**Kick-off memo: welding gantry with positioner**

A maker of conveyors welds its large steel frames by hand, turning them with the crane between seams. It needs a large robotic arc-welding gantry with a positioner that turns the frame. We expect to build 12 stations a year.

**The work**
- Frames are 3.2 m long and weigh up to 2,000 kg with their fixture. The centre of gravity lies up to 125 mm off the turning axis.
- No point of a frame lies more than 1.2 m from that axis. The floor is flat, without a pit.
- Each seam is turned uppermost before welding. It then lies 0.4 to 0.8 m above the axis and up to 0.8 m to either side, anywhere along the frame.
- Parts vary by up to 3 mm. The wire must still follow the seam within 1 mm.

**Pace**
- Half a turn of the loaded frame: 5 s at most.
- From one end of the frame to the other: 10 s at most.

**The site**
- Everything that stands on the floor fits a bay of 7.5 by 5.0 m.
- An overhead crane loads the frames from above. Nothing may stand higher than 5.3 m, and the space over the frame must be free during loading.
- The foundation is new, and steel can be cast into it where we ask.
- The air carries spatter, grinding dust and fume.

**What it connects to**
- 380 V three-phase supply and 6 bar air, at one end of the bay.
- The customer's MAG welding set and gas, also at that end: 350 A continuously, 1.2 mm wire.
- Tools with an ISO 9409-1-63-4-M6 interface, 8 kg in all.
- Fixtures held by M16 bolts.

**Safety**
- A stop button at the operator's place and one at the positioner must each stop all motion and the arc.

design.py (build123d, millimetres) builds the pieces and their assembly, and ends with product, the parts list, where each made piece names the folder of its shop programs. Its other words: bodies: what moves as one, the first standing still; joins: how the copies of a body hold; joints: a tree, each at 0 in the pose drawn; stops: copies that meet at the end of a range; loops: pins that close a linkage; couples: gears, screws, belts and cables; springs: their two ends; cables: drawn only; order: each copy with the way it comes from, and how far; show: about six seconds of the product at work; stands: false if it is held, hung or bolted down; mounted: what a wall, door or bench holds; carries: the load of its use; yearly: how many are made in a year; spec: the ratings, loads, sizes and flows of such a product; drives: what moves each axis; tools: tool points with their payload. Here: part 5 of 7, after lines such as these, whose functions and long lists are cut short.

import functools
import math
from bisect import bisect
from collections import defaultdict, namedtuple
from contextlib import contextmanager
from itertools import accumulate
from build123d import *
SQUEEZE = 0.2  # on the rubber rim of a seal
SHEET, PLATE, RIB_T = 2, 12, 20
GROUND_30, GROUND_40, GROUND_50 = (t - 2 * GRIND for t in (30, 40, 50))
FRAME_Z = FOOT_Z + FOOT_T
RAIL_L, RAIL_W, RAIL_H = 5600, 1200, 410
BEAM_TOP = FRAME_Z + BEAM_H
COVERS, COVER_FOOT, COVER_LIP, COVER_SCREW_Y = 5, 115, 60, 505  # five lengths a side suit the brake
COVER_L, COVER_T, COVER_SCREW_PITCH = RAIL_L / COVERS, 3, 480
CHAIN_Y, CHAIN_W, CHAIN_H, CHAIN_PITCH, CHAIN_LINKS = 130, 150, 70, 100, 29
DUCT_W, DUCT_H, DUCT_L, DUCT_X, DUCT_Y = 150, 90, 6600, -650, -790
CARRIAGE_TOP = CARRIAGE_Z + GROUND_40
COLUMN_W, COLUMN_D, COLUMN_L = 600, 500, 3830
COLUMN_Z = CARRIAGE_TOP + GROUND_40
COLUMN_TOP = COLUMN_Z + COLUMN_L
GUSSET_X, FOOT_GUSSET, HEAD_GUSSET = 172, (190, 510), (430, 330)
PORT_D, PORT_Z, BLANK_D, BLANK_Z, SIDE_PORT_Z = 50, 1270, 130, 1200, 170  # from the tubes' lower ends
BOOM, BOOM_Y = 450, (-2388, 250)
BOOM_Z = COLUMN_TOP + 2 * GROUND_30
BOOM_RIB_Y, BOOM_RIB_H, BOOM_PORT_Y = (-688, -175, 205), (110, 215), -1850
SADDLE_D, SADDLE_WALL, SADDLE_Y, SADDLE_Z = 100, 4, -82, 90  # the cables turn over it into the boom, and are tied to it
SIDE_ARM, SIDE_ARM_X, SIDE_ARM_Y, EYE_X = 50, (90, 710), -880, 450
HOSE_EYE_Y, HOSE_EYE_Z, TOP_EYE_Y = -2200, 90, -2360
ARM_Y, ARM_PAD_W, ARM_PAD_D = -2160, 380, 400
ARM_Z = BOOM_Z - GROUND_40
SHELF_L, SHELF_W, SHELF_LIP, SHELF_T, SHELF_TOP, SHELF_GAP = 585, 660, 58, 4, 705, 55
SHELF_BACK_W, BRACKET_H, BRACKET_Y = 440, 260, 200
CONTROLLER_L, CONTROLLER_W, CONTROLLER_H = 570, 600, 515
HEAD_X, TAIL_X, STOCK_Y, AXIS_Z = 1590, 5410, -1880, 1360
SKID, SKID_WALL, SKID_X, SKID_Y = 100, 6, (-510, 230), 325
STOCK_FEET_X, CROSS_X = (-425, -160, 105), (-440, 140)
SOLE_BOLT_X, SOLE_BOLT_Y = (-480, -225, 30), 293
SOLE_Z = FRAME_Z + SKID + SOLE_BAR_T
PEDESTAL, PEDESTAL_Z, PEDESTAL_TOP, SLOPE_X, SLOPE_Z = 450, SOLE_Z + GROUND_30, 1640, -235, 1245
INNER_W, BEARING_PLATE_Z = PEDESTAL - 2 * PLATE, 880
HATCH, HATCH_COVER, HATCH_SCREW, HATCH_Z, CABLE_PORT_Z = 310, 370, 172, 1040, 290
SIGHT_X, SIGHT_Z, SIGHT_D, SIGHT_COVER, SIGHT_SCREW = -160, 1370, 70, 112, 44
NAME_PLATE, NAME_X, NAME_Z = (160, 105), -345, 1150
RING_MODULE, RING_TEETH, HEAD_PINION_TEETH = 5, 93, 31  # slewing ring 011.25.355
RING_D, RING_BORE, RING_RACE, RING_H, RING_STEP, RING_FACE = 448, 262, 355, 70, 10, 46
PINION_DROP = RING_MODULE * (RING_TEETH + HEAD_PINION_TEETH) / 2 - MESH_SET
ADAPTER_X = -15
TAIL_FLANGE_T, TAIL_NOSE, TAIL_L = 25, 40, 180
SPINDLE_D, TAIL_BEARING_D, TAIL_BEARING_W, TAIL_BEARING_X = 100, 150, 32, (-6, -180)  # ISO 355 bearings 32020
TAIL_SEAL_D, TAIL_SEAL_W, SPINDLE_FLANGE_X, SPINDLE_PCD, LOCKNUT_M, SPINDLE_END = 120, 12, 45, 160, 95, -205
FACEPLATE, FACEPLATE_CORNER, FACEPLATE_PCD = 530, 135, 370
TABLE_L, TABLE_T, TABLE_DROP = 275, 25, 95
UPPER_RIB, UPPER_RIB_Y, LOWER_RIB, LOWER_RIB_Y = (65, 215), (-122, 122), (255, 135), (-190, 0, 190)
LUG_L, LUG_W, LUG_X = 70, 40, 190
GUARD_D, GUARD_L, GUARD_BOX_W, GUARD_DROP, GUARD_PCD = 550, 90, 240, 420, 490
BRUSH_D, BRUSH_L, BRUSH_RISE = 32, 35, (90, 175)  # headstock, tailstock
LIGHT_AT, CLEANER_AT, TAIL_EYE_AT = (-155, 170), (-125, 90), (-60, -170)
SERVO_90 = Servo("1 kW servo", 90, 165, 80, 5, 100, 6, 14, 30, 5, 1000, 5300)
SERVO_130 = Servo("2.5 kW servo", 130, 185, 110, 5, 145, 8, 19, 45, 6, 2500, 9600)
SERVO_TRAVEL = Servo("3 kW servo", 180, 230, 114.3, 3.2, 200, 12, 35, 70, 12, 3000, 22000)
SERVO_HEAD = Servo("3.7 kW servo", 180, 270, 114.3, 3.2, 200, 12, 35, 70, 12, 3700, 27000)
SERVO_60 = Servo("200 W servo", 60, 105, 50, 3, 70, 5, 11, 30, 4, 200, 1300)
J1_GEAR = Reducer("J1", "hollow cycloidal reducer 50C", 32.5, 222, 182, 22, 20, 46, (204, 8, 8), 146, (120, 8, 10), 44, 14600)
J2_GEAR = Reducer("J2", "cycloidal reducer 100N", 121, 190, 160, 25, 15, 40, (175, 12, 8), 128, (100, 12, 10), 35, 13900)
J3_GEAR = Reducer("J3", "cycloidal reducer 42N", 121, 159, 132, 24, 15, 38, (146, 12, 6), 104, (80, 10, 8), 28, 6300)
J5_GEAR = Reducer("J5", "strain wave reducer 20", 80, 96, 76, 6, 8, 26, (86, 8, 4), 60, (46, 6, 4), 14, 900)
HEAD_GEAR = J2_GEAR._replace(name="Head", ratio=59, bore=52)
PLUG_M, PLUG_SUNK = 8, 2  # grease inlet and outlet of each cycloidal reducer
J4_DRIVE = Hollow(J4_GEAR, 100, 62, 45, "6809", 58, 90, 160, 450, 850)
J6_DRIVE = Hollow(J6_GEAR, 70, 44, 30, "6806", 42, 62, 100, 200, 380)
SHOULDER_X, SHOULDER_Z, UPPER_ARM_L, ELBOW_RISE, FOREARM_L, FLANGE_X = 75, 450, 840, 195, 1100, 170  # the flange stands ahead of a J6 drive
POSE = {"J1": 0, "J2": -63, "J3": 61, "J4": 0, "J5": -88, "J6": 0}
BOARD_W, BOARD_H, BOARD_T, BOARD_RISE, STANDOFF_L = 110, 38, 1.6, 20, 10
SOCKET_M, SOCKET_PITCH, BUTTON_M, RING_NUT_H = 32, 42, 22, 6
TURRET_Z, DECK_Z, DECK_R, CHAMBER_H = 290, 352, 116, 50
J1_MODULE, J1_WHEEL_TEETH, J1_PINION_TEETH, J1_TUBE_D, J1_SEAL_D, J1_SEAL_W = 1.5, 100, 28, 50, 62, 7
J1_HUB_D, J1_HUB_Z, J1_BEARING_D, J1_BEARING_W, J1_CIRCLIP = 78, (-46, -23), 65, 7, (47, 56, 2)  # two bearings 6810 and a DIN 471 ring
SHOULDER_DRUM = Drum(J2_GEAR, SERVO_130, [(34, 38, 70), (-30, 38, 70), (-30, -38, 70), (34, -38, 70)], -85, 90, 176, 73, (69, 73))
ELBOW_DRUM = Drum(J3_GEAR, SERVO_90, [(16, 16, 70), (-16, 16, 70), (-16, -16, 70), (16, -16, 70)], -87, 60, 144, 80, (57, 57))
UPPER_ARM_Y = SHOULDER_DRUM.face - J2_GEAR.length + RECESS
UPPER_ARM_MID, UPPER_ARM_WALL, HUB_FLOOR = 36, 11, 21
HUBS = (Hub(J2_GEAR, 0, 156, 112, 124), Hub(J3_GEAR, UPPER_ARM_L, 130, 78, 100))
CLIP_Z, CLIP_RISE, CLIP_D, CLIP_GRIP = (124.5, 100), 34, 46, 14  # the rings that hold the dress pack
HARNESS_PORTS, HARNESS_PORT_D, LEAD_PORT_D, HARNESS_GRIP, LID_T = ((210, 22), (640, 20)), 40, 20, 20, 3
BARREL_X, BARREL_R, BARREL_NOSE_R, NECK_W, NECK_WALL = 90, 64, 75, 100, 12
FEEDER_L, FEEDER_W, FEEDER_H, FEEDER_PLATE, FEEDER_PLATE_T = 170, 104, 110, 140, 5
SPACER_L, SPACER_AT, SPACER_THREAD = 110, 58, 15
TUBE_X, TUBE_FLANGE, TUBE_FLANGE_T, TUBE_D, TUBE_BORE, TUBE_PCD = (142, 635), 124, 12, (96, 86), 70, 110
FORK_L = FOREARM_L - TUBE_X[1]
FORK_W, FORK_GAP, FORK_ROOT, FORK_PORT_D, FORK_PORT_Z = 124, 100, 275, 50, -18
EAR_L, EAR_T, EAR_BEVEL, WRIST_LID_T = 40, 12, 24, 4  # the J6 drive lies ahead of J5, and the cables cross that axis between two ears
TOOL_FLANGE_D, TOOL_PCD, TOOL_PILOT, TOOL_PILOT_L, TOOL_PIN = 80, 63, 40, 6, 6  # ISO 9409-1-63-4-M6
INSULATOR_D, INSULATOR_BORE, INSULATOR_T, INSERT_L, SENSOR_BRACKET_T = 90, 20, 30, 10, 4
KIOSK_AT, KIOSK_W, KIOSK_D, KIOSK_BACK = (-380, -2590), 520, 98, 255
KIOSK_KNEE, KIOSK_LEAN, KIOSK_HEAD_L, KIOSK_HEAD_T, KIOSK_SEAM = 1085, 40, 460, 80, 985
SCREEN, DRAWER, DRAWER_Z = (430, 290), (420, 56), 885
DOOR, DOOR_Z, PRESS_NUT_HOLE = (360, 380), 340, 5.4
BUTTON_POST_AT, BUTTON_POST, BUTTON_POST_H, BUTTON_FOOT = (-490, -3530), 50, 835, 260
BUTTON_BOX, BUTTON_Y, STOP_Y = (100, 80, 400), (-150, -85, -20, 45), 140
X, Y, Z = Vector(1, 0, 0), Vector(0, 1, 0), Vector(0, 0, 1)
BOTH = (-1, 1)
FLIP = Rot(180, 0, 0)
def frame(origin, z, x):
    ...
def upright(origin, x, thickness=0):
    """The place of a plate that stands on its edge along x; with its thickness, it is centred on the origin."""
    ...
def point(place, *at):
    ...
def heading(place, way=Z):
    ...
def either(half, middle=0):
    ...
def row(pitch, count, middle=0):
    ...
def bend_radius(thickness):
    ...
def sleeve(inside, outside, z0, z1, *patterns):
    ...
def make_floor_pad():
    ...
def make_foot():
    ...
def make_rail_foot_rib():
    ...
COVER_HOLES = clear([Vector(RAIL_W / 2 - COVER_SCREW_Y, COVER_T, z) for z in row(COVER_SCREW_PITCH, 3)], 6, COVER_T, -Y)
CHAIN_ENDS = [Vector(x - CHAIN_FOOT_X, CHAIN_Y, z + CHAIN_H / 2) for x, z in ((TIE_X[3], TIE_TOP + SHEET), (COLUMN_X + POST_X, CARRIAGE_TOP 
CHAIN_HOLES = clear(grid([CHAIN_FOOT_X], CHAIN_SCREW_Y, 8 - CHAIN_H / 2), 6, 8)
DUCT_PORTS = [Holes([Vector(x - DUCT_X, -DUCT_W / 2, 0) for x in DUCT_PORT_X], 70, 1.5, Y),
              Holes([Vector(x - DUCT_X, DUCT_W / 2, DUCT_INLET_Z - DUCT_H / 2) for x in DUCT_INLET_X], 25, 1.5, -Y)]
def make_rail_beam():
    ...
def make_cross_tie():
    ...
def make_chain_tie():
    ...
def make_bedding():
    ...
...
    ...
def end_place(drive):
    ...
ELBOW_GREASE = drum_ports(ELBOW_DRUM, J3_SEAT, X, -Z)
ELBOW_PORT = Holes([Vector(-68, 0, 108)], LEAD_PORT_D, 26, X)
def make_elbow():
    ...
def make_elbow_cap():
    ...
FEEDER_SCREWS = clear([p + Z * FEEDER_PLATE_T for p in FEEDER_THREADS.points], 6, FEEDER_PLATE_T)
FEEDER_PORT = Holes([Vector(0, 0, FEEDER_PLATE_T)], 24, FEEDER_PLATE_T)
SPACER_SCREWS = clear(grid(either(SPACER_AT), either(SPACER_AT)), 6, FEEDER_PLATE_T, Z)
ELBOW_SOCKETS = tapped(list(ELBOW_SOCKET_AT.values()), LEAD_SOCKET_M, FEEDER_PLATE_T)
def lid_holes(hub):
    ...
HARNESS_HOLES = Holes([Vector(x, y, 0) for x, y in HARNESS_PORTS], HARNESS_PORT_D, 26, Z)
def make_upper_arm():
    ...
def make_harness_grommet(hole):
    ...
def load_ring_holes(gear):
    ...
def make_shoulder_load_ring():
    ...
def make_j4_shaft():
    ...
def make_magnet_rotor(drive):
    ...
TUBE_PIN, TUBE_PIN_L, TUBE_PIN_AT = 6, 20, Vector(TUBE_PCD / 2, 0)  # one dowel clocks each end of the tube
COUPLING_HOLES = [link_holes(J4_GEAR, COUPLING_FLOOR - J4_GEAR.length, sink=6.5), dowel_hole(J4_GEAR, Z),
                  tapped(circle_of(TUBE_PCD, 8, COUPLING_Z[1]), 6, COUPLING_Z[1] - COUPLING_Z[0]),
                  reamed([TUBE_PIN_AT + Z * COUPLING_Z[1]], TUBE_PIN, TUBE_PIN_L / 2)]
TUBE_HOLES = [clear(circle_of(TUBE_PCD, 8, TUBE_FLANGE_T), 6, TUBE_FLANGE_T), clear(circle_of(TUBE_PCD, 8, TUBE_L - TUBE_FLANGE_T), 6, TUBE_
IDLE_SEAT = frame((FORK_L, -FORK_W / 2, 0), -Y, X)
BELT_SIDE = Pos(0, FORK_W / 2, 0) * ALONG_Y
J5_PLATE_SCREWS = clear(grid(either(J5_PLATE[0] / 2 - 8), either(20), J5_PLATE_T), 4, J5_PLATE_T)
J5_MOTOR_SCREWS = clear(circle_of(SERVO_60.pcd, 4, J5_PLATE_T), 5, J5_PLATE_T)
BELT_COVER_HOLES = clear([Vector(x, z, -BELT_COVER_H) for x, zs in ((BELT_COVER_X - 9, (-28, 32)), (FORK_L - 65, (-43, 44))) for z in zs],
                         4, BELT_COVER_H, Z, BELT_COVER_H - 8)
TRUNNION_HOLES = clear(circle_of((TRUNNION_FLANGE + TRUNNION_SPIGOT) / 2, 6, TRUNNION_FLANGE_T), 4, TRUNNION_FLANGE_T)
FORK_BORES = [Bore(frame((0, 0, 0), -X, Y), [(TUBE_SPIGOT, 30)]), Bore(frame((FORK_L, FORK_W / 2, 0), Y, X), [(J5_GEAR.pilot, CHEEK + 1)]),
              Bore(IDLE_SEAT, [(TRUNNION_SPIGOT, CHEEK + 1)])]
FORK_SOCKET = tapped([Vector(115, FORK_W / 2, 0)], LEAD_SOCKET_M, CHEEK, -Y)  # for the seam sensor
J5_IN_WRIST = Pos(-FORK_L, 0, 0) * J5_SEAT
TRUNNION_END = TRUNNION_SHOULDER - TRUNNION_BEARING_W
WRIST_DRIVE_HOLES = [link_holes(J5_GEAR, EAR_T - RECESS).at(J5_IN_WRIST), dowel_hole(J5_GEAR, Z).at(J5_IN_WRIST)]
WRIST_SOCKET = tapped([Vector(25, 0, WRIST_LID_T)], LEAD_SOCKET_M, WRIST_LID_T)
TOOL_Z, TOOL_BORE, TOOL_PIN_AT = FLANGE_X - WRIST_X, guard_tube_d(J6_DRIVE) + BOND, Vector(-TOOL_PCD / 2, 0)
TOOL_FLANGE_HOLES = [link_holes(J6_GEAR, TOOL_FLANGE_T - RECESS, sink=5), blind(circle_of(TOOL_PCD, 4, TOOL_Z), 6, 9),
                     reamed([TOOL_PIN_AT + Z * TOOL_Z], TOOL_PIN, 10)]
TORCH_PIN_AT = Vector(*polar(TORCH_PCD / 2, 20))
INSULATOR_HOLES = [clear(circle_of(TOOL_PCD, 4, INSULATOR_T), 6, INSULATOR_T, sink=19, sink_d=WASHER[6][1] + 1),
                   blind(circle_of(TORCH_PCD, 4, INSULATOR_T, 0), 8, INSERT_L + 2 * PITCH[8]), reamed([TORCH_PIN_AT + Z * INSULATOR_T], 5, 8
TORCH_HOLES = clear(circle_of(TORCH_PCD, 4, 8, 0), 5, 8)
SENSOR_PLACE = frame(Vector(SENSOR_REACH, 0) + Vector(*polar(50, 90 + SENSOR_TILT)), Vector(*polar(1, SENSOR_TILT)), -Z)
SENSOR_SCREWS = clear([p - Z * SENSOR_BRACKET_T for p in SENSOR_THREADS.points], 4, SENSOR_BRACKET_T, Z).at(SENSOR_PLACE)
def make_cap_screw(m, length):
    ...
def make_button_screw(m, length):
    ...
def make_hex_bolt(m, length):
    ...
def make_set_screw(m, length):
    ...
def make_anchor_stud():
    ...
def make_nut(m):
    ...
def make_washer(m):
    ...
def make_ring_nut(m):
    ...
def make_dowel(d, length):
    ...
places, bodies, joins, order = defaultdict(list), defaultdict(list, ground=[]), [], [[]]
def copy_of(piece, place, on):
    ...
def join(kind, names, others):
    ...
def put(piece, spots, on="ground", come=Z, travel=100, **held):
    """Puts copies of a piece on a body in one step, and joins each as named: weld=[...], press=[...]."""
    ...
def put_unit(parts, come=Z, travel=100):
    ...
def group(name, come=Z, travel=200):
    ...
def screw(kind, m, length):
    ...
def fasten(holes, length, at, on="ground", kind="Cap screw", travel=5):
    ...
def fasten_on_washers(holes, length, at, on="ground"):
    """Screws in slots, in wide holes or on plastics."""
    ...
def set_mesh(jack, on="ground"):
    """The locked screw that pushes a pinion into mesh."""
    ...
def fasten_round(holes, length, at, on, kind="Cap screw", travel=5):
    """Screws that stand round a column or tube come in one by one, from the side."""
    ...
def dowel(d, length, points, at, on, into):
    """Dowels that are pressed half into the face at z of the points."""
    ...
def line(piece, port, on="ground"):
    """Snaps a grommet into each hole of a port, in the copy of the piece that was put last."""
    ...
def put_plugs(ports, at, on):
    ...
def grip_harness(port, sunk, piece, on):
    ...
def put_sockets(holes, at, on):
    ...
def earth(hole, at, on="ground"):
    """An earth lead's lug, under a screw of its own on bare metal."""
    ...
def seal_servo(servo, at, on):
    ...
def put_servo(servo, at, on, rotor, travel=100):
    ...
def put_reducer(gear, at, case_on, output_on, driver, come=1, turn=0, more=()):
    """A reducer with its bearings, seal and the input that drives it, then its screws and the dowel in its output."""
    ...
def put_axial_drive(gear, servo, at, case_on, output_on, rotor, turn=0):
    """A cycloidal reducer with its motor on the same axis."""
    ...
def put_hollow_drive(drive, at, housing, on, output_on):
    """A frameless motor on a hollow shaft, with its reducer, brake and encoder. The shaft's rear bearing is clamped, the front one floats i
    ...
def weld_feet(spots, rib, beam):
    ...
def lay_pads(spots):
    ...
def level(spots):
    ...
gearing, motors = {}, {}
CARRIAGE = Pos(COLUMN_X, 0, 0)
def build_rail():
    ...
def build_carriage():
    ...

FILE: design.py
def build_column():
    on, foot = "carriage", CARRIAGE * Pos(0, 0, CARRIAGE_TOP)
    dowel(16, 2 * DOWEL_SEAT, [p - Z * GROUND_40 for p in COLUMN_DOWELS.points], foot, on, "Carriage plate")
    with group("column"):
        sole = put("Column foot", foot, on)
        left = put("Left column tube", CARRIAGE * Pos(-TUBE_W / 2, 0, COLUMN_Z), on, weld=sole)
        right = put("Right column tube", CARRIAGE * Pos(TUBE_W / 2, 0, COLUMN_Z), on, X, weld=sole + left)  # stitched along the groove
        head = put("Column head", CARRIAGE * Pos(0, 0, COLUMN_TOP), on, weld=left + right)
        for x, tube in zip(either(GUSSET_X), (left, right)):
            for side in BOTH:
                put("Foot gusset", CARRIAGE * upright((x, side * COLUMN_D / 2, COLUMN_Z), Y * side, RIB_T), on, Y * side, weld=tube + sole)
            put("Head gusset", CARRIAGE * frame((x - RIB_T / 2, -COLUMN_D / 2, COLUMN_TOP), X, -Y), on, -Y, weld=tube + head)
    fasten_round(COLUMN_BOLTS, 70, foot, on, "Hex bolt", FOOT_GUSSET[1])
    flange, hatch = CARRIAGE * Pos(0, 0, BOOM_Z - GROUND_30), CARRIAGE * upright((0, BOOM_Y[1], BOOM_Z + BOOM / 2), -X)
    dowel(16, 2 * DOWEL_SEAT, [p - Z * GROUND_30 for p in BOOM_DOWELS.points], flange, on, "Column head")
    with group("boom"):
        seat = put("Boom flange", flange, on)
        tube = put("Boom tube", CARRIAGE * frame((0, BOOM_Y[0], BOOM_Z + BOOM / 2), Z, Y), on, weld=seat)
        put("Boom cap", CARRIAGE * upright((0, BOOM_Y[0], BOOM_Z), X), on, -Y, weld=tube)
        put("Cable saddle", CARRIAGE * frame((0, SADDLE_Y, BOOM_Z + SADDLE_Z), X, Y), on, Y, BOOM, weld=tube)
        put("Boom hatch frame", hatch, on, Y, weld=tube)
        put("Boom rib", [CARRIAGE * upright((side * BOOM / 2, y, BOOM_Z), X * side, PLATE) for side in BOTH for y in BOOM_RIB_Y], on, weld=tube + seat)
        put("Arm pad", ARM * Pos(0, 0, -GROUND_40), on, -Z, weld=tube)
        put("Side arm", CARRIAGE * Pos(SIDE_ARM_X[0], SIDE_ARM_Y, BOOM_Z - SIDE_ARM), on, -Z, weld=tube)
        line("Boom tube", BOOM_HOLES[0], on)
    fasten(BOOM_BOLTS, 55, flange, on, "Hex bolt")
    for name, cover, holes in (("Hatch cover", hatch * Pos(0, 0, PLATE), HATCH_HOLES), ("Boom cover", places["Boom tube"][0] * BOOM_COVER_PLACE, BOOM_COVER_HOLES)):
        put(name, cover, on, heading(cover))
        fasten(holes, 12, cover, on, "Button screw")
    blank = CARRIAGE * upright((-TUBE_W / 2, -COLUMN_D / 2, COLUMN_Z + BLANK_Z), X)
    put("Blanking cover", blank, on, -Y)
    fasten(BLANK_HOLES, 12, blank, on, "Button screw")
    for name, port in (("Left column tube", LEFT_TUBE_HOLES[1]), *(("Right column tube", port) for port in RIGHT_TUBE_PORTS),
                       *(("Boom tube", port) for port in BOOM_HOLES[1:3])):
        line(name, port, on)
    spool = places["Right column tube"][0] * SPOOL_PLACE
    put("Wire spool", spool, on, Y)
    fasten(SPOOL_HOLES, 20, spool, on)
    earth(COLUMN_EARTH, places["Left column tube"][0], on)
    eye = CARRIAGE * frame((EYE_X, SIDE_ARM_Y, BOOM_Z - SIDE_ARM), -Z, X)
    hook = put("Eye bolt", eye, on, -Z)
    put("Eye bolt", CARRIAGE * frame((BOOM / 2, HOSE_EYE_Y, BOOM_Z + HOSE_EYE_Z), X, Z), on, X)
    put("Eye bolt", CARRIAGE * Pos(0, TOP_EYE_Y, BOOM_Z + BOOM), on)
    put("Spring balancer", Pos(point(eye, 0, 0, 38.5)), on, linked=hook)
    order[-1][-1] = {"put": ["Spring balancer-1"], "path": [Z * 15, Y * 120]}


CONTROLLER = CARRIAGE * Pos(-COLUMN_W / 2 - SHELF_GAP - SHELF_L / 2, 0, SHELF_TOP)
MODULES = {"Six-axis amplifier": ((380, 200, 110, 14), [(90, 380)]), "Auxiliary amplifier": ((70, 200, 170, 4), [(-160, 380), (-245, 380)]),
           "Processor board": ((180, 130, 40, 5), [(190, 170)]), "Safety board": ((120, 130, 40, 4), [(20, 170)]),
           "Process relay": ((135, 70, 115, 3), [(30, 62)]), "Transformer": ((220, 190, 160, 3), [(-170, 125)])}  # sizes, and places on the back wall

def build_controller():
    on, back = "carriage", CARRIAGE * upright((-COLUMN_W / 2, 0, SHELF_Z), -Y)
    with group("shelf", -X):
        wall = put("Shelf back", back, on)
        brackets = put("Shelf bracket", [CARRIAGE * upright((-COLUMN_W / 2 - PLATE, y, SHELF_Z), -X, PLATE) for y in either(BRACKET_Y)], on, -X, weld=wall)
        put("Shelf", CONTROLLER * upright((0, 0, 0), Y), on, weld=brackets)
    fasten(SHELF_BOLTS, 25, back, on, "Hex bolt")
    inside = [(name, CONTROLLER * upright((CONTROLLER_L / 2 - SHEET, y, z), -Y), on) for name, (_, spots) in MODULES.items() for y, z in spots]
    put_unit([("Controller cabinet", CONTROLLER, on), ("Controller door", CONTROLLER, on), *inside,
              *[("Cable gland", CONTROLLER * Pos(p), on) for p in CONTROLLER_PORTS.points],
              ("Teach pendant", CONTROLLER * upright((-CONTROLLER_L / 2 - 25, -170, 50), -Y), on)])
    fasten(SHELF_HOLES, 20, CONTROLLER * upright((0, 0, 0), Y), on)


def close_rail():
    for side in BOTH:
        covers = [upright((x, side * RAIL_W / 2, BEAM_TOP), -Y * side) for x in row(COVER_L, COVERS, RAIL_L / 2)]
        put("Rail cover", covers)
        fasten(COVER_HOLES, 12, covers, kind="Button screw")
    put("Floor duct", Pos(DUCT_X, DUCT_Y, DUCT_H / 2))
    for port in DUCT_PORTS:
        line("Floor duct", port)


CHAIN_PINS = list(accumulate((heading(Rot(0, -a, 0), X) * CHAIN_PITCH for a in chain_headings()), initial=CHAIN_ENDS[0]))
CHAIN = {f"chain {k + 1}": Pos(CHAIN_PINS[k]) * Rot(0, -a, 0) for k, a in enumerate(chain_headings())}


def lay_chain():
    ends = [("Chain bracket", Pos(end), on) for end, on in zip(CHAIN_ENDS, ("ground", "carriage"))]
    clamps = [("Chain cable clamp", place, on) for _, place, on in ends]
    put_unit(ends + clamps + [(("Inner chain link", "Outer chain link")[k % 2], place, link) for k, (link, place) in enumerate(CHAIN.items())], travel=500)
    for _, place, on in ends:
        fasten(CHAIN_HOLES, 16, place, on, travel=CHAIN_H)


ARM = CARRIAGE * frame((0, ARM_Y, ARM_Z), -Z, -Y)
TURRET = ARM * Rot(0, 0, POSE["J1"])
SHOULDER = TURRET * Pos(SHOULDER_X, 0, SHOULDER_Z) * Rot(0, POSE["J2"], 0)
UPPER_ARM = SHOULDER * frame((0, UPPER_ARM_Y, 0), -Y, Z)
ELBOW = SHOULDER * Pos(0, 0, UPPER_ARM_L) * Rot(0, POSE["J3"], 0)
FOREARM = ELBOW * Pos(0, 0, ELBOW_RISE) * Rot(POSE["J4"], 0, 0)
FORK = FOREARM * Pos(TUBE_X[1], 0, 0)
WRIST = FOREARM * Pos(FOREARM_L, 0, 0) * Rot(0, POSE["J5"], 0)
FLANGE = WRIST * J6_SEAT * Rot(0, 0, POSE["J6"])
SENSOR_BRACKET = FLANGE * frame((0, 0, TOOL_Z), -Y, X)
INSULATOR = FLANGE * Pos(0, 0, TOOL_Z + SENSOR_BRACKET_T)
TORCH = INSULATOR * Pos(0, 0, INSULATOR_T)
BOARD = ARM * PANEL_PLACE * Pos(0, BOARD_RISE, -STANDOFF_L) * Rot(0, 180, 0)


def build_j1():
    turret, seat, motor = put("Turret", TURRET, "turret"), TURRET * J1_SEAT, TURRET * J1_MOTOR_SEAT
    put("Tube seal", seat * Pos(0, 0, -CHAMBER_H - J1_SEAL_W), "turret", heading(seat), press=turret)
    races = [(f"J1 gear bearing {ring}", seat * Pos(0, 0, z), on) for z in J1_BEARING_Z for ring, on in (("inner", "carriage"), ("outer", "J1 wheel"))]
    gearing["J1"] = put_reducer(J1_GEAR, seat, "turret", "carriage", ("J1 centre gear", seat, "J1 wheel"), turn=POSE["J1"],
                                more=[*races, ("J1 circlip", seat * Pos(0, 0, J1_HUB_Z[0] - J1_CIRCLIP[2]), "carriage")])
    put_plugs(TURRET_GREASE, TURRET, "turret")
    grip_harness(TURRET_PORTS[1], 0, "Turret", "turret")
    seal_servo(SERVO_90, motor, "turret")
    with group("J1 motor", -heading(motor), 250):
        motors["J1"] = put_servo(SERVO_90, motor, "turret", "J1 rotor")
        put("J1 pinion", motor, "J1 rotor", heading(motor))
        fasten(draw_hole(SERVO_90, 3), 12, motor, "J1 rotor")
    fasten(servo_holes(SERVO_90), 20, motor, "turret")
    put("Arm base", ARM, "carriage", heading(seat))
    fasten(BASE_SCREWS, 40, ARM, "carriage")
    panel = ARM * PANEL_PLACE
    with group("connector panel", heading(panel)):
        put("Connector panel", panel, "carriage")
        put("J2 socket", panel * Pos(SOCKET_HOLES.points[0]), "carriage", heading(panel))
        put("Base socket", [panel * Pos(p) for p in SOCKET_HOLES.points[1:]], "carriage", heading(panel))
        put(f"Ring nut M{SOCKET_M}", [panel * Pos(p.X, p.Y) for p in SOCKET_HOLES.points], "carriage", -heading(panel))
        put("Standoff", [panel * Pos(p.X, p.Y, -STANDOFF_L) for p in STANDOFF_HOLES.points], "carriage", -heading(panel))
        fasten(STANDOFF_HOLES, 6, panel, "carriage", "Button screw")
        put("Brake board", BOARD, "carriage", heading(BOARD))
        fasten(BOARD_HOLES, 6, BOARD, "carriage", "Button screw")
    fasten(PANEL_HOLES, 12, panel, "carriage")


def screw_hub(hub, ring, length):
    seat = UPPER_ARM * Pos(hub.x, 0, HUB_FLOOR)
    put(ring, seat, "upper arm", heading(seat), hub.top)
    fasten(load_ring_holes(hub.gear), length, seat, "upper arm")


def build_shoulder_and_elbow():
    out = heading(UPPER_ARM)
    gearing["J2"], motors["J2"] = put_axial_drive(J2_GEAR, SERVO_130, TURRET * J2_SEAT, "turret", "upper arm", "J2 rotor", -POSE["J2"])
    cap = TURRET * cap_place(SHOULDER_DRUM, J2_SEAT)
    put("Shoulder cap", cap, "turret", -out)
    fasten(cap_holes(SHOULDER_DRUM), 16, cap, "turret")
    with group("upper arm", out):
        put("Upper arm", UPPER_ARM, "upper arm")
        grip_harness(HARNESS_HOLES, 4, "Upper arm", "upper arm")
    screw_hub(HUBS[0], "Shoulder load ring", 40)
    with group("elbow", -out):
        elbow = put("Elbow", ELBOW, "elbow")
        put_plugs(ELBOW_GREASE, ELBOW, "elbow")
        grip_harness(ELBOW_PORT, 3, "Elbow", "elbow")
        gearing["J3"], motors["J3"] = put_axial_drive(J3_GEAR, SERVO_90, ELBOW * J3_SEAT, "elbow", "upper arm", "J3 rotor", POSE["J3"])
        cap = ELBOW * cap_place(ELBOW_DRUM, J3_SEAT)
        put("Elbow cap", cap, "elbow", -out)
        fasten(cap_holes(ELBOW_DRUM), 16, cap, "elbow")
        gearing["J4"], motors["J4"] = put_hollow_drive(J4_DRIVE, ELBOW * J4_SEAT, elbow, "elbow", "forearm")
        with group("feeder plate", heading(BARREL_END)):
            put("Feeder plate", BARREL_END, "elbow")
            line("Feeder plate", FEEDER_PORT, "elbow")
            put_sockets(ELBOW_SOCKETS, BARREL_END, "elbow")
            put("Feeder spacer", [BARREL_END * Pos(p + Z * FEEDER_PLATE_T) for p in SPACER_SCREWS.points], "elbow", heading(BARREL_END))
            fasten(SPACER_SCREWS, 16, BARREL_END, "elbow")
        fasten(end_holes(J4_DRIVE, FEEDER_PLATE_T), 16, BARREL_END, "elbow")
    screw_hub(HUBS[1], "Elbow load ring", 35)
    for name, hub in zip(("Shoulder lid", "Elbow lid"), HUBS):
        put(name, UPPER_ARM * Pos(hub.x, 0, hub.top), "upper arm", out)
        fasten(lid_holes(hub), 10, UPPER_ARM * Pos(hub.x, 0, hub.top), "upper arm")


BARREL_END = ELBOW * J4_SEAT * end_place(J4_DRIVE)
FEEDER = BARREL_END * Pos(0, 0, SPACER_L + 2 * FEEDER_PLATE_T) * Rot(0, 180, 0)
WRIST_END = WRIST * J6_SEAT * end_place(J6_DRIVE)
J5_INPUT_SEAT = FORK * frame((FORK_L, FORK_W / 2, 0), Y, -X)


def build_forearm():
    on, ahead, side = "forearm", heading(FOREARM, X), heading(FORK, Y)
    coupling, tube = (FOREARM * frame((x, 0, 0), X, Y) for x in (BARREL_X, TUBE_X[0]))
    with group("forearm coupling", ahead):
        hub = put("Forearm coupling", coupling, on)
        put("J4 guard tube", coupling, on, -ahead, glue=hub)
        dowel(TUBE_PIN, TUBE_PIN_L, [TUBE_PIN_AT], tube, on, "Forearm coupling")
    fasten(COUPLING_HOLES[0], 25, coupling, on)
    put("Forearm tube", tube, on, ahead)
    fasten_round(TUBE_HOLES[0], 25, tube, on)
    with group("wrist unit", ahead):
        seat, motor = FORK * J5_SEAT, FORK * J5_MOTOR_SEAT
        put("Wrist fork", FORK, on)
        with group("wrist body", ahead):
            housing = put("Wrist housing", WRIST, "wrist")
            gearing["J6"], motors["J6"] = put_hollow_drive(J6_DRIVE, WRIST * J6_SEAT, housing, "wrist", "flange")
            put("Wrist lid", WRIST_END, "wrist", heading(WRIST_END))
            fasten(end_holes(J6_DRIVE, WRIST_LID_T), 16, WRIST_END, "wrist")
        dowel(*dowel_size(J5_GEAR), [Vector(J5_GEAR.out[0] / 2, 0, -J5_GEAR.length)], WRIST * J5_IN_WRIST * FLIP, "wrist", "Wrist housing")
        gearing["J5"] = put_reducer(J5_GEAR, seat, on, "wrist", ("J5 wave generator", J5_INPUT_SEAT, "J5 input"), -1, -POSE["J5"])
        fasten(case_holes(J5_GEAR), 16, seat * Pos(0, 0, J5_GEAR.flange) * FLIP, on)
        fasten(WRIST_DRIVE_HOLES[0], 16, WRIST, "wrist", travel=FORK_W)
        with group("trunnion", -side):
            pin, race_at = put("Trunnion", FORK * IDLE_SEAT, on), FORK * IDLE_SEAT * Pos(0, 0, TRUNNION_END)
            inner, outer = put_unit([("Bearing 6809 inner", race_at, on), ("Bearing 6809 outer", race_at, "wrist")], side)
        join("press", [inner], pin)
        join("press", [outer], housing)
        fasten(TRUNNION_HOLES, 16, FORK * IDLE_SEAT, on)
        put_sockets(WRIST_SOCKET, WRIST_END, "wrist")
        put_sockets(FORK_SOCKET, FORK, on)
        dowel(TUBE_PIN, TUBE_PIN_L, [TUBE_PIN_AT], FORK * FORK_BORES[0].place, on, "Wrist fork")
        with group("J5 motor", side):
            motors["J5"] = put_servo(SERVO_60, motor, on, "J5 rotor")
            put("J5 motor plate", motor, on, side)
            fasten(J5_MOTOR_SCREWS, 10, motor, on)
        fasten(J5_PLATE_SCREWS, 12, motor, on)
        with group("J5 belt drive", side):  # the endless belt is laid round the loose pulleys, which then slide on together
            put_unit([("Pulley", motor, "J5 rotor"), ("Pulley", J5_INPUT_SEAT, "J5 input")])
            order[-1].append({"put": [copy_of("Belt", FORK, on)], "in_place": "wound"})
        fasten(draw_hole(SERVO_60, 2), 10, motor, "J5 rotor")
        fasten(draw_hole(SERVO_60, 2), 10, J5_INPUT_SEAT, "J5 input")
        put("Belt cover", FORK * BELT_SIDE, on, side)
        fasten(BELT_COVER_HOLES, 16, FORK * BELT_SIDE, on)
    fasten_round(TUBE_HOLES[1], 25, tube, on)
    with group("tool flange", heading(FLANGE)):
        flange = put("Tool flange", FLANGE, "flange")
        put("J6 guard tube", FLANGE, "flange", -heading(FLANGE), glue=flange)
        dowel(TOOL_PIN, 20, TOOL_FLANGE_HOLES[2].points, FLANGE, "flange", "Tool flange")
    fasten(TOOL_FLANGE_HOLES[0], 16, FLANGE, "flange")


def hang_arm():
    dowel(10, 30, BASE_DOWEL_AT, ARM, "carriage", "Arm pad")
    with group("arm", -Z):
        build_j1()
        build_shoulder_and_elbow()
        build_forearm()
    fasten_round(BASE_BOLTS, 50, ARM, "carriage")
    put("Dress clip", [UPPER_ARM * Pos(*port, z) for port, z in zip(HARNESS_PORTS, CLIP_Z)], "upper arm", heading(UPPER_ARM), snap=["Upper arm-1"])
    with group("wire feeder", -heading(FEEDER)):
        put("Wire feeder", FEEDER, "elbow")
        put("Feeder bracket", FEEDER, "elbow", heading(FEEDER))
        fasten(FEEDER_SCREWS, 16, FEEDER, "elbow")
    fasten(SPACER_SCREWS, 16, FEEDER, "elbow")
    with group("seam sensor", heading(TORCH)):
        put("Sensor bracket", SENSOR_BRACKET, "flange")
        put("Seam sensor", SENSOR_BRACKET * SENSOR_PLACE, "flange", heading(SENSOR_BRACKET * SENSOR_PLACE))
        fasten(SENSOR_SCREWS, 12, SENSOR_BRACKET, "flange")
    with group("torch insulator", heading(TORCH)):
        put("Torch insulator", INSULATOR, "flange")
        put("Threaded insert", [TORCH * Pos(p.X, p.Y) for p in TORCH_HOLES.points], "flange", heading(TORCH))
        dowel(5, 16, [TORCH_PIN_AT], TORCH, "flange", "Torch insulator")
    fasten_on_washers(INSULATOR_HOLES[0], 25, INSULATOR, "flange")
    put_unit([(name, TORCH, "flange") for name in ("Torch mount", "Torch handle", "Torch neck")], heading(TORCH))
    fasten(TORCH_HOLES, 16, TORCH, "flange")


HEADSTOCK, TAILSTOCK = Pos(HEAD_X, STOCK_Y), Pos(TAIL_X, STOCK_Y) * Rot(0, 0, 180)
AXIS = frame((0, 0, AXIS_Z), X, Y)
BACK = upright((PLATE - PEDESTAL, 0, 0), -Y)
SLOPE = frame(((SLOPE_TOP[0] + SLOPE_FOOT[0]) / 2, 0, (SLOPE_TOP[1] + SLOPE_FOOT[1]) / 2), (SLOPE_FOOT[1] - SLOPE_TOP[1], 0, SLOPE_TOP[0] - SLOPE_FOOT[0]), -Y)
HATCHES = (BACK * Pos(0, HATCH_Z, PLATE), SLOPE * Pos(0, 0, PLATE))
ADAPTER = HEADSTOCK * AXIS * Pos(0, -PINION_DROP, ADAPTER_X)
HEAD_JACK = HEADSTOCK * frame((-GROUND_30, 0, AXIS_Z - JACK_DROP), -Z, -Y)


def build_pedestal(at, end):
    feet = [[at * Pos(x, side * (SKID_Y + SKID / 2)) * Rot(0, 0, 90 + 90 * side) for x in STOCK_FEET_X] for side in BOTH]
    middle = FRAME_Z + SKID / 2
    lay_pads(feet[0] + feet[1])
    with group(f"{end} base"):
        near = put("Skid", at * Pos(SKID_X[0] + SKID_WALL, -SKID_Y, middle))
        beams = put("Cross beam", [at * frame((x, -CROSS_L / 2, middle), Z, Y) for x in CROSS_X], weld=near)
        far = put("Skid", at * Pos(SKID_X[0] + SKID_WALL, SKID_Y, middle), weld=beams)
        for side, skid, spots in zip(BOTH, (near, far), feet):
            put("Skid cap", [at * upright((x, side * SKID_Y, middle), Y) for x in (SKID_X[0], SKID_X[1] - SKID_WALL)], weld=skid)
            put("Sole bar", at * Pos(0, side * SOLE_BOLT_Y, FRAME_Z + SKID), weld=skid)
            weld_feet(spots, "Stock foot rib", skid)
    level(feet[0] + feet[1])
    with group(f"{end} pedestal"):
        sole = put("Sole plate", at * Pos(0, 0, SOLE_Z))
        sides = put("Plugged side" if end == "Head" else "Pedestal side", at * upright((0, -INNER_W / 2, 0), X), weld=sole)
        sides = sides + put("Slotted side" if end == "Tail" else "Pedestal side", at * upright((0, PEDESTAL / 2, 0), X), weld=sole)
        front = put("Pedestal front", at * upright((-PLATE, 0, 0), Y), come=heading(at, X), weld=sole + sides)
        face = put(f"{end} bearing plate", at * AXIS * Pos(0, 0, -GROUND_30), come=heading(at, X), weld=front + sides)
        if end == "Head":
            put("Jack block", HEAD_JACK, come=-X, weld=face)
        back = put("Pedestal back", at * BACK, come=heading(at, -X), weld=sole + sides)
        put("Pedestal slope", at * SLOPE, come=heading(at * SLOPE), weld=sides)
        put(f"{end}stock top", at * Pos(0, 0, PEDESTAL_TOP - PLATE), weld=sides + face)
    fasten(SOLE_BOLTS, 45, at * Pos(0, 0, SOLE_Z))
    put("Entry grommet", at * BACK * Pos(PEDESTAL_PORT.points[0]), come=heading(at, -X), snap=back)
    earth(PEDESTAL_EARTH, at * BACK)


def put_brush(at, rise):
    holder, out = at * AXIS * Pos(0, rise), heading(at, X)
    with group(f"brush {len(places['Brush holder']) + 1}", -out, PEDESTAL):
        put("Brush holder", holder)
        put("Brush spring", holder, come=out)
        put("Earth brush", holder * Pos(0, 0, SPRING_L), come=out)
    order[-1][-1] = {"put": order[-1][-1]["put"], "path": [-out * 130, -Z * 20, -out * PEDESTAL]}
    fasten(HOLDER_HOLES, 16, holder)


def put_guard(at):
    axis, out = at * AXIS, heading(at, X)
    with group(f"guard {len(places['Guard back']) + 1}", out):
        back = put("Guard back", axis)
        band = put("Guard band", axis, come=out, weld=back)
        box = put("Guard box", axis * Pos(0, 0, GUARD_L / 2), come=out, weld=back)
        put("Guard front", axis * Pos(0, 0, GUARD_L - SHEET), come=out, weld=box + band)
    fasten(GUARD_HOLES, 12, axis, kind="Button screw")


def finish_stock(at, on, hub, cover):
    face, out = at * AXIS * Pos(0, 0, RING_H + GROUND_50), heading(at, X)
    table = at * Pos(RING_H + GROUND_50 + GROUND_30, 0, AXIS_Z - TABLE_DROP - TABLE_T)
    lugs = [table * Pos(LUG_X, y) for y in either((FACEPLATE + LUG_W) / 2)]
    dowel(20, 2 * DOWEL_SEAT, [Vector(0, 0, 0)], face, on, hub)
    with group(on, out):
        back = put("Faceplate", face, on)
        shelf = put("Work table", table, on, out, weld=back)
        put("Upper rib", [table * upright((0, y, TABLE_T), X, RIB_T) for y in UPPER_RIB_Y], on, weld=back + shelf)
        put("Lower rib", [table * frame((0, y - RIB_T / 2, 0), Y, X) for y in LOWER_RIB_Y], on, -Z, weld=back + shelf)
        put("Clamp lug", lugs, on, weld=shelf)
    fasten(FACEPLATE_HOLES[0], 55, face, on, travel=TABLE_L + 50)
    put(screw("Hex bolt", 16, 130), [lug * Pos(0, 0, TABLE_T) for lug in lugs], on, travel=140)
    for hatch, device in zip(HATCHES, ("Junction box", "Stop station")):
        with group(f"{on} {device} hatch", heading(at * hatch)):
            put(cover, at * hatch)
            if cover == "Device cover":
                put(device, at * hatch * Pos(0, DEVICE_Y, LID_T), come=heading(at * hatch))
                fasten(DEVICE_HOLES, 12, at * hatch)
        fasten(HATCH_HOLES, 12, at * hatch, kind="Button screw")
    for side in BOTH:
        sight = at * upright((SIGHT_X, side * PEDESTAL / 2, SIGHT_Z), -X * side)
        put("Sight cover", sight, come=heading(sight))
        fasten(SIGHT_HOLES, 12, sight, kind="Button screw")


def build_headstock():
    at, on = HEADSTOCK, "head faceplate"
    axis, mesh = at * AXIS, 90 + 180 / HEAD_PINION_TEETH
    build_pedestal(at, "Head")
    with group("head drive", -X, 560):
        put("Drive adapter", ADAPTER)
        put_plugs(ADAPTER_PORTS, ADAPTER, "ground")
        gearing["head"], motors["head"] = put_axial_drive(HEAD_GEAR, SERVO_HEAD, ADAPTER, "ground", "head pinion", "head rotor", mesh)
        put("Head pinion", ADAPTER * Rot(0, 0, mesh), "head pinion", X)
        fasten(HEAD_PINION_HOLES[0], 50, ADAPTER * Rot(0, 0, mesh), "head pinion")
    set_mesh(HEAD_JACK)
    fasten_on_washers(ADAPTER_SCREWS, 65, ADAPTER)
    put_guard(at)
    dowel(12, 30, INNER_DOWEL_AT, axis, "ground", "Head bearing plate")
    put_unit([("Inner slewing ring", axis, "ground"), ("Geared slewing ring", axis, on)], X, 120)
    fasten(INNER_RING_HOLES, 70, axis)
    hub = axis * Pos(0, 0, RING_H)
    dowel(12, 30, RING_DOWEL_AT, hub, on, "Geared slewing ring")
    put("Head hub", hub, on, X)
    fasten(HEAD_HUB_SCREWS, 55, hub, on)
    put_brush(at, BRUSH_RISE[0])
    finish_stock(at, on, "Head hub", "Device cover")
    cleaner = at * Pos(*CLEANER_AT, PEDESTAL_TOP)
    put("Torch cleaner", cleaner)
    fasten(CLEANER_HOLES, 20, cleaner)
    put("Dump valve", cleaner, come=-Y)
    fasten(VALVE_SCREWS, 40, cleaner)
    put("Blanking plug", places["Plugged side"][0] * Pos(SIDE_PLUG.points[0]), come=-Y, travel=30, snap=["Plugged side-1"])


def build_tailstock():
    at, on = TAILSTOCK, "tail faceplate"
    axis = at * AXIS
    front, rear = axis * Pos(0, 0, TAIL_BEARING_X[0]), axis * Pos(0, 0, TAIL_BEARING_X[1] + TAIL_BEARING_W) * FLIP
    build_pedestal(at, "Tail")
    with group("tail cartridge", -X, 260):
        housing = put("Tail housing", axis)
        rings = [put_unit([("Bearing cone", seat, on), ("Bearing cup", seat, "ground")], heading(seat)) for seat in (front, rear)]
        put("Spindle seal", axis * Pos(0, 0, TAIL_NOSE - TAIL_SEAL_W - 1), come=-X, press=housing)
        put("Tail spindle", axis, on, -X, 260, press=[cone for cone, _ in rings])
        join("press", [cup for _, cup in rings], housing)
        put("Locknut", axis * Pos(0, 0, -TAIL_L) * FLIP, on, X)
        put("Tail cap", axis * Pos(0, 0, -TAIL_L) * FLIP, come=X)
        fasten(TAIL_CAP_HOLES, 45, axis * Pos(0, 0, -TAIL_L) * FLIP)
    fasten(TAIL_HOUSING_HOLES[0], 45, axis, travel=GUARD_L)
    put_guard(at)
    put("Tail hub", axis * Pos(0, 0, RING_H), on, -X)
    fasten(TAIL_HUB_SCREWS, 55, axis * Pos(0, 0, RING_H), on)
    put_brush(at, BRUSH_RISE[1])
    finish_stock(at, on, "Tail hub", "Hatch cover")
    near = at * upright((0, PEDESTAL / 2, 0), X)
    name_plate = at * upright((NAME_X, PEDESTAL / 2, NAME_Z), -X)
    put("Name plate", name_plate, come=-Y)
    fasten(NAME_HOLES, 8, name_plate, kind="Button screw")
    put(screw("Cap screw", 10, 12), [near * Pos(p.X, p.Y) * FLIP for p in SPARE_THREADS.points], come=-Y)
    put("Eye bolt", at * Pos(*TAIL_EYE_AT, PEDESTAL_TOP) * Rot(0, 0, 90))
    light = at * Pos(*LIGHT_AT, PEDESTAL_TOP)
    put_unit([("Light base", light, "ground"), *[(f"{colour} lens", light * Pos(0, 0, 130 + 68 * k), "ground")
                                                 for k, colour in enumerate(("Green", "Amber", "Red"))]])
    fasten(LIGHT_HOLES, 16, light)


KIOSK, BUTTONS = Pos(*KIOSK_AT), Pos(*BUTTON_POST_AT)

def build_kiosk():
    section_at, front_at = KIOSK * upright((0, 0, 0), X), KIOSK * upright((-SHEET, 0, 0), Y)
    openings = [("Kiosk front", front_at, X, "Keyboard drawer", DRAWER, DRAWER_PLACE), ("Kiosk lower case", section_at, -X, "Kiosk door", DOOR, DOOR_PLACE),
                ("Kiosk bezel", section_at, Z, "Touch screen", SCREEN, SCREEN_PLACE)]
    with group("kiosk"):
        plinth = put("Kiosk plinth", KIOSK)
        sides = put("Kiosk side", [section_at * Pos(0, 0, z) for z in (-KIOSK_W / 2, KIOSK_INSIDE / 2)], weld=plinth)
        for name in ("Kiosk upper case", "Kiosk nape"):
            put(name, section_at, come=-X, travel=300, weld=sides)
        for sheet, at, come, _, size, place in openings:
            with group(sheet.lower(), come, 300):
                panel = put(sheet, at, weld=sides)
                put("Press nut", [at * place * Pos(p) for p in nut_holes(size).points], come=-heading(at * place), travel=10, press=panel)
        crest = section_at * frame((*on_head(KIOSK_HEAD_L, bend_radius(SHEET) + 2 * SHEET), 0), heading(SCREEN_PLACE), -Z)
        put("Kiosk crest", crest, weld=["Kiosk bezel-1"])
    line("Kiosk lower case", KIOSK_PORT)
    for _, at, _, name, size, place in openings:
        put(name, at * place, come=heading(at * place), travel=220)
        fasten(panel_holes(size), 8, at * place, kind="Button screw")
    middle, top = BUTTON_POST_H + BUTTON_BOX[1] / 2, BUTTON_POST_H + BUTTON_BOX[1]
    with group("button post"):
        foot = put("Post foot", BUTTONS)
        post = put("Button post", BUTTONS * Pos(0, 0, PLATE), weld=foot)
        box = put("Button box", BUTTONS * frame((0, -BUTTON_BOX[2] / 2, middle), Z, Y), weld=post)
    put("Push button", [BUTTONS * Pos(0, y, top) for y in BUTTON_Y])
    put("Stop button", BUTTONS * Pos(0, STOP_Y, top))
    nuts = put(f"Ring nut M{BUTTON_M}", [BUTTONS * Pos(0, y, top - BUTTON_WALL) for y in (*BUTTON_Y, STOP_Y)])
    order[-1][-1] = {"put": nuts, "path": [-Z * 40, Y * BUTTON_BOX[2]]}
    line("Button post", BUTTON_POST_PORT)
    for side in BOTH:
        put("Box plug", BUTTONS * upright((0, side * BUTTON_BOX[2] / 2, middle), -X * side), come=Y * side, press=box)


for stage in (build_rail, close_rail, build_carriage, lay_chain, build_column, build_controller, hang_arm, build_headstock, build_tailstock, build_kiosk):
    stage()


def copies(name, shape):
    return [place * shape for place in places[name]]


if __name__ == "__main__":
    assembly = Compound(children=[
        *copies("Floor pad", make_floor_pad()),  # Floor pad
        *copies("Anchor stud", make_anchor_stud()),  # Anchor stud
        *copies("Rail beam", make_rail_beam()),  # Rail beam
        *copies("Cross tie", make_cross_tie()),  # Cross tie
        *copies("Chain tie", make_chain_tie()),  # Chain tie
        *copies("Rail end plate", make_rail_end_plate()),  # Rail end plate
        *copies("Foot", make_foot()),  # Foot
        *copies("Rail foot rib", make_rail_foot_rib()),  # Rail foot rib
        *copies("Chain tray", make_chain_tray()),  # Chain tray
        *copies("Hex bolt M16x50", make_hex_bolt(16, 50)),  # Hex bolt M16x50
        *copies("Nut M16", make_nut(16)),  # Nut M16
        *copies("Front guide seat", make_front_guide_seat()),  # Front guide seat
        *copies("Set screw M8x25", make_set_screw(8, 25)),  # Set screw M8x25
        *copies("Bedding", make_bedding()),  # Bedding
        *copies("Cap screw M8x45", make_cap_screw(8, 45)),  # Cap screw M8x45
        *copies("Rear guide seat", make_rear_guide_seat()),  # Rear guide seat
        *copies("Datum bar", make_datum_bar()),  # Datum bar
        *copies("Cap screw M8x20", make_cap_screw(8, 20)),  # Cap screw M8x20
        *copies("Guide", make_guide()),  # Guide
        *copies("Cap screw M12x40", make_cap_screw(12, 40)),  # Cap screw M12x40
        *copies("Guide block", make_guide_block()),  # Guide block
        *copies("Rack", make_rack()),  # Rack
        *copies("Cap screw M8x35", make_cap_screw(8, 35)),  # Cap screw M8x35
        *copies("Limit switch", make_limit_switch()),  # Limit switch
        *copies("Cap screw M5x16", make_cap_screw(5, 16)),  # Cap screw M5x16
        *copies("Buffer", make_buffer()),  # Buffer
        *copies("Earth lug", make_earth_lug()),  # Earth lug
        *copies("Hex bolt M8x12", make_hex_bolt(8, 12)),  # Hex bolt M8x12
        *copies("Rail cover", make_rail_cover()),  # Rail cover
        *copies("Button screw M6x12", make_button_screw(6, 12)),  # Button screw M6x12
        *copies("Floor duct", make_floor_duct()),  # Floor duct
        *copies("Grommet 70x1.5", make_grommet(70, 1.5)),  # Grommet 70x1.5
        *copies("Grommet 25x1.5", make_grommet(25, 1.5)),  # Grommet 25x1.5
        *copies("Carriage plate", make_carriage_plate()),  # Carriage plate
        *copies("Carriage rib", make_carriage_rib()),  # Carriage rib
        *copies("Striker", make_striker()),  # Striker
        *copies("Jack block", make_jack_block()),  # Jack block
        *copies("Chain post", make_chain_post()),  # Chain post
        *copies("Cap screw M12x55", make_cap_screw(12, 55)),  # Cap screw M12x55
        *copies("Drive plate", make_drive_plate()),  # Drive plate
        *copies("Gearbox input", make_gearbox_input()),  # Gearbox input
        *copies("Gearbox output", make_gearbox_output()),  # Gearbox output
        *copies("Gearbox case", make_gearbox_case()),  # Gearbox case
        *copies("Cap screw M10x30", make_cap_screw(10, 30)),  # Cap screw M10x30
        *copies("Travel pinion", make_travel_pinion()),  # Travel pinion
        *copies("Washer M12", make_washer(12)),  # Washer M12
        *copies("Cap screw M12x50", make_cap_screw(12, 50)),  # Cap screw M12x50
        *copies("Nut M8", make_nut(8)),  # Nut M8
        *copies("Hex bolt M8x45", make_hex_bolt(8, 45)),  # Hex bolt M8x45
        *copies("3 kW servo stator", make_servo_stator(SERVO_TRAVEL)),  # 3 kW servo stator
        *copies("3 kW servo rotor", make_servo_rotor(SERVO_TRAVEL)),  # 3 kW servo rotor
        *copies("3 kW servo brake", make_servo_brake(SERVO_TRAVEL)),  # 3 kW servo brake
        *copies("3 kW servo encoder", make_servo_encoder(SERVO_TRAVEL)),  # 3 kW servo encoder
        *copies("Set screw M8x8", make_set_screw(8, 8)),  # Set screw M8x8
        *copies("Hood half", make_hood_half()),  # Hood half
        *copies("Hood end", make_hood_end()),  # Hood end
        *copies("Grommet 50x2", make_grommet(50, 2)),  # Grommet 50x2
        *copies("Chain bracket", make_chain_bracket()),  # Chain bracket
        *copies("Chain cable clamp", make_chain_clamp()),  # Chain cable clamp
        *copies("Inner chain link", make_chain_link(outer=False)),  # Inner chain link
        *copies("Outer chain link", make_chain_link(outer=True)),  # Outer chain link
        *copies("Cap screw M6x16", make_cap_screw(6, 16)),  # Cap screw M6x16
        *copies("Dowel 16x40", make_dowel(16, 40)),  # Dowel 16x40
        *copies("Column foot", make_column_foot()),  # Column foot
        *copies("Left column tube", make_left_column_tube()),  # Left column tube
        *copies("Right column tube", make_right_column_tube()),  # Right column tube
        *copies("Column head", make_column_head()),  # Column head
        *copies("Foot gusset", make_foot_gusset()),  # Foot gusset
        *copies("Head gusset", make_head_gusset()),  # Head gusset
        *copies("Hex bolt M24x70", make_hex_bolt(24, 70)),  # Hex bolt M24x70
        *copies("Boom flange", make_boom_flange()),  # Boom flange
        *copies("Boom tube", make_boom_tube()),  # Boom tube
        *copies("Boom cap", make_boom_cap()),  # Boom cap
        *copies("Cable saddle", make_cable_saddle()),  # Cable saddle
        *copies("Boom hatch frame", make_boom_hatch_frame()),  # Boom hatch frame
        *copies("Boom rib", make_boom_rib()),  # Boom rib
        *copies("Arm pad", make_arm_pad()),  # Arm pad
        *copies("Side arm", make_side_arm()),  # Side arm
        *copies("Grommet 50x12", make_grommet(50, 12)),  # Grommet 50x12
        *copies("Hex bolt M20x55", make_hex_bolt(20, 55)),  # Hex bolt M20x55
        *copies("Hatch cover", make_hatch_cover()),  # Hatch cover
        *copies("Boom cover", make_boom_cover()),  # Boom cover
        *copies("Blanking cover", make_blanking_cover()),  # Blanking cover
        *copies("Wire spool", make_wire_spool()),  # Wire spool
        *copies("Eye bolt", make_eye_bolt()),  # Eye bolt
        *copies("Spring balancer", make_balancer()),  # Spring balancer
        *copies("Shelf back", make_shelf_back()),  # Shelf back
        *copies("Shelf bracket", make_shelf_bracket()),  # Shelf bracket
        *copies("Shelf", make_shelf()),  # Shelf
        *copies("Hex bolt M12x25", make_hex_bolt(12, 25)),  # Hex bolt M12x25
        *copies("Controller cabinet", make_controller_cabinet()),  # Controller cabinet
        *copies("Controller door", make_controller_door()),  # Controller door
        *copies("Six-axis amplifier", make_module(*MODULES["Six-axis amplifier"][0])),  # Six-axis amplifier
        *copies("Auxiliary amplifier", make_module(*MODULES["Auxiliary amplifier"][0])),  # Auxiliary amplifier
        *copies("Processor board", make_module(*MODULES["Processor board"][0])),  # Processor board
        *copies("Safety board", make_module(*MODULES["Safety board"][0])),  # Safety board
        *copies("Process relay", make_module(*MODULES["Process relay"][0])),  # Process relay
        *copies("Transformer", make_module(*MODULES["Transformer"][0])),  # Transformer
        *copies("Cable gland", make_cable_gland()),  # Cable gland
        *copies("Teach pendant", make_pendant()),  # Teach pendant
        *copies("Cap screw M10x20", make_cap_screw(10, 20)),  # Cap screw M10x20
        *copies("Dowel 10x30", make_dowel(10, 30)),  # Dowel 10x30
        *copies("Turret", make_turret()),  # Turret
        *copies("Tube seal", sleeve(J1_TUBE_D, J1_SEAL_D + SQUEEZE, 0, J1_SEAL_W)),  # Tube seal
        *copies("J1 reducer output", make_reducer_output(J1_GEAR)),  # J1 reducer output
        *copies("J1 centre gear", make_centre_gear()),  # J1 centre gear
        *copies("J1 reducer case", make_reducer_case(J1_GEAR)),  # J1 reducer case
        *copies("J1 oil seal", make_reducer_seal(J1_GEAR)),  # J1 oil seal
        *copies("J1 main bearing", make_reducer_bearing(J1_GEAR)),  # J1 main bearing
        *copies("J1 O-ring", make_reducer_o_ring(J1_GEAR)),  # J1 O-ring
        *copies("J1 gear bearing inner", make_gear_race(outer=False)),  # J1 gear bearing inner
        *copies("J1 gear bearing outer", make_gear_race(outer=True)),  # J1 gear bearing outer
        *copies("J1 circlip", sleeve(*J1_CIRCLIP[:2], 0, J1_CIRCLIP[2])),  # J1 circlip
        *copies("Dowel 8x16", make_dowel(8, 16)),  # Dowel 8x16
        *copies("Grease plug", make_set_screw(PLUG_M, PLUG_M)),  # Grease plug
        *copies("Harness grommet", make_harness_grommet(HARNESS_PORT_D)),  # Harness grommet
        *copies("O-ring 80x2", make_o_ring(80)),  # O-ring 80x2
        *copies("1 kW servo stator", make_servo_stator(SERVO_90)),  # 1 kW servo stator
        *copies("1 kW servo rotor", make_servo_rotor(SERVO_90)),  # 1 kW servo rotor
        *copies("1 kW servo brake", make_servo_brake(SERVO_90)),  # 1 kW servo brake
        *copies("1 kW servo encoder", make_servo_encoder(SERVO_90)),  # 1 kW servo encoder
        *copies("J1 pinion", make_j1_pinion()),  # J1 pinion
        *copies("Cap screw M5x12", make_cap_screw(5, 12)),  # Cap screw M5x12
        *copies("Cap screw M6x20", make_cap_screw(6, 20)),  # Cap screw M6x20
        *copies("Arm base", make_arm_base()),  # Arm base
        *copies("Cap screw M10x40", make_cap_screw(10, 40)),  # Cap screw M10x40
        *copies("Connector panel", make_connector_panel()),  # Connector panel
        *copies("J2 socket", make_socket()),  # J2 socket
        *copies("Base socket", make_socket()),  # Base socket
        *copies("Ring nut M32", make_ring_nut(SOCKET_M)),  # Ring nut M32
        *copies("Standoff", make_standoff()),  # Standoff
        *copies("Button screw M3x6", make_button_screw(3, 6)),  # Button screw M3x6
        *copies("Brake board", make_brake_board()),  # Brake board
        *copies("J2 reducer output", make_reducer_output(J2_GEAR)),  # J2 reducer output
        *copies("J2 input gear", make_input_gear(J2_GEAR, SERVO_130)),  # J2 input gear
        *copies("J2 reducer case", make_reducer_case(J2_GEAR)),  # J2 reducer case
        *copies("J2 oil seal", make_reducer_seal(J2_GEAR)),  # J2 oil seal
        *copies("J2 main bearing", make_reducer_bearing(J2_GEAR)),  # J2 main bearing
        *copies("J2 O-ring", make_reducer_o_ring(J2_GEAR)),  # J2 O-ring
        *copies("Cap screw M8x30", make_cap_screw(8, 30)),  # Cap screw M8x30
        *copies("O-ring 110x2", make_o_ring(110)),  # O-ring 110x2
        *copies("2.5 kW servo stator", make_servo_stator(SERVO_130)),  # 2.5 kW servo stator
        *copies("2.5 kW servo rotor", make_servo_rotor(SERVO_130)),  # 2.5 kW servo rotor
        *copies("2.5 kW servo brake", make_servo_brake(SERVO_130)),  # 2.5 kW servo brake
        *copies("2.5 kW servo encoder", make_servo_encoder(SERVO_130)),  # 2.5 kW servo encoder
        *copies("Cap screw M6x25", make_cap_screw(6, 25)),  # Cap screw M6x25
        *copies("End cap 35", make_end_cap(35)),  # End cap 35
        *copies("Shoulder cap", make_shoulder_cap()),  # Shoulder cap
        *copies("Upper arm", make_upper_arm()),  # Upper arm
        *copies("Shoulder load ring", make_shoulder_load_ring()),  # Shoulder load ring
        *copies("Elbow", make_elbow()),  # Elbow
        *copies("Lead grommet", make_harness_grommet(LEAD_PORT_D)),  # Lead grommet
        *copies("J3 reducer output", make_reducer_output(J3_GEAR)),  # J3 reducer output
        *copies("J3 input gear", make_input_gear(J3_GEAR, SERVO_90)),  # J3 input gear
        *copies("J3 reducer case", make_reducer_case(J3_GEAR)),  # J3 reducer case
        *copies("J3 oil seal", make_reducer_seal(J3_GEAR)),  # J3 oil seal
        *copies("J3 main bearing", make_reducer_bearing(J3_GEAR)),  # J3 main bearing
        *copies("J3 O-ring", make_reducer_o_ring(J3_GEAR)),  # J3 O-ring
        *copies("Cap screw M5x20", make_cap_screw(5, 20)),  # Cap screw M5x20
        *copies("End cap 28", make_end_cap(28)),  # End cap 28
        *copies("Elbow cap", make_elbow_cap()),  # Elbow cap
        *copies("J4 shaft", make_j4_shaft()),  # J4 shaft
        *copies("J4 magnet rotor", make_magnet_rotor(J4_DRIVE)),  # J4 magnet rotor
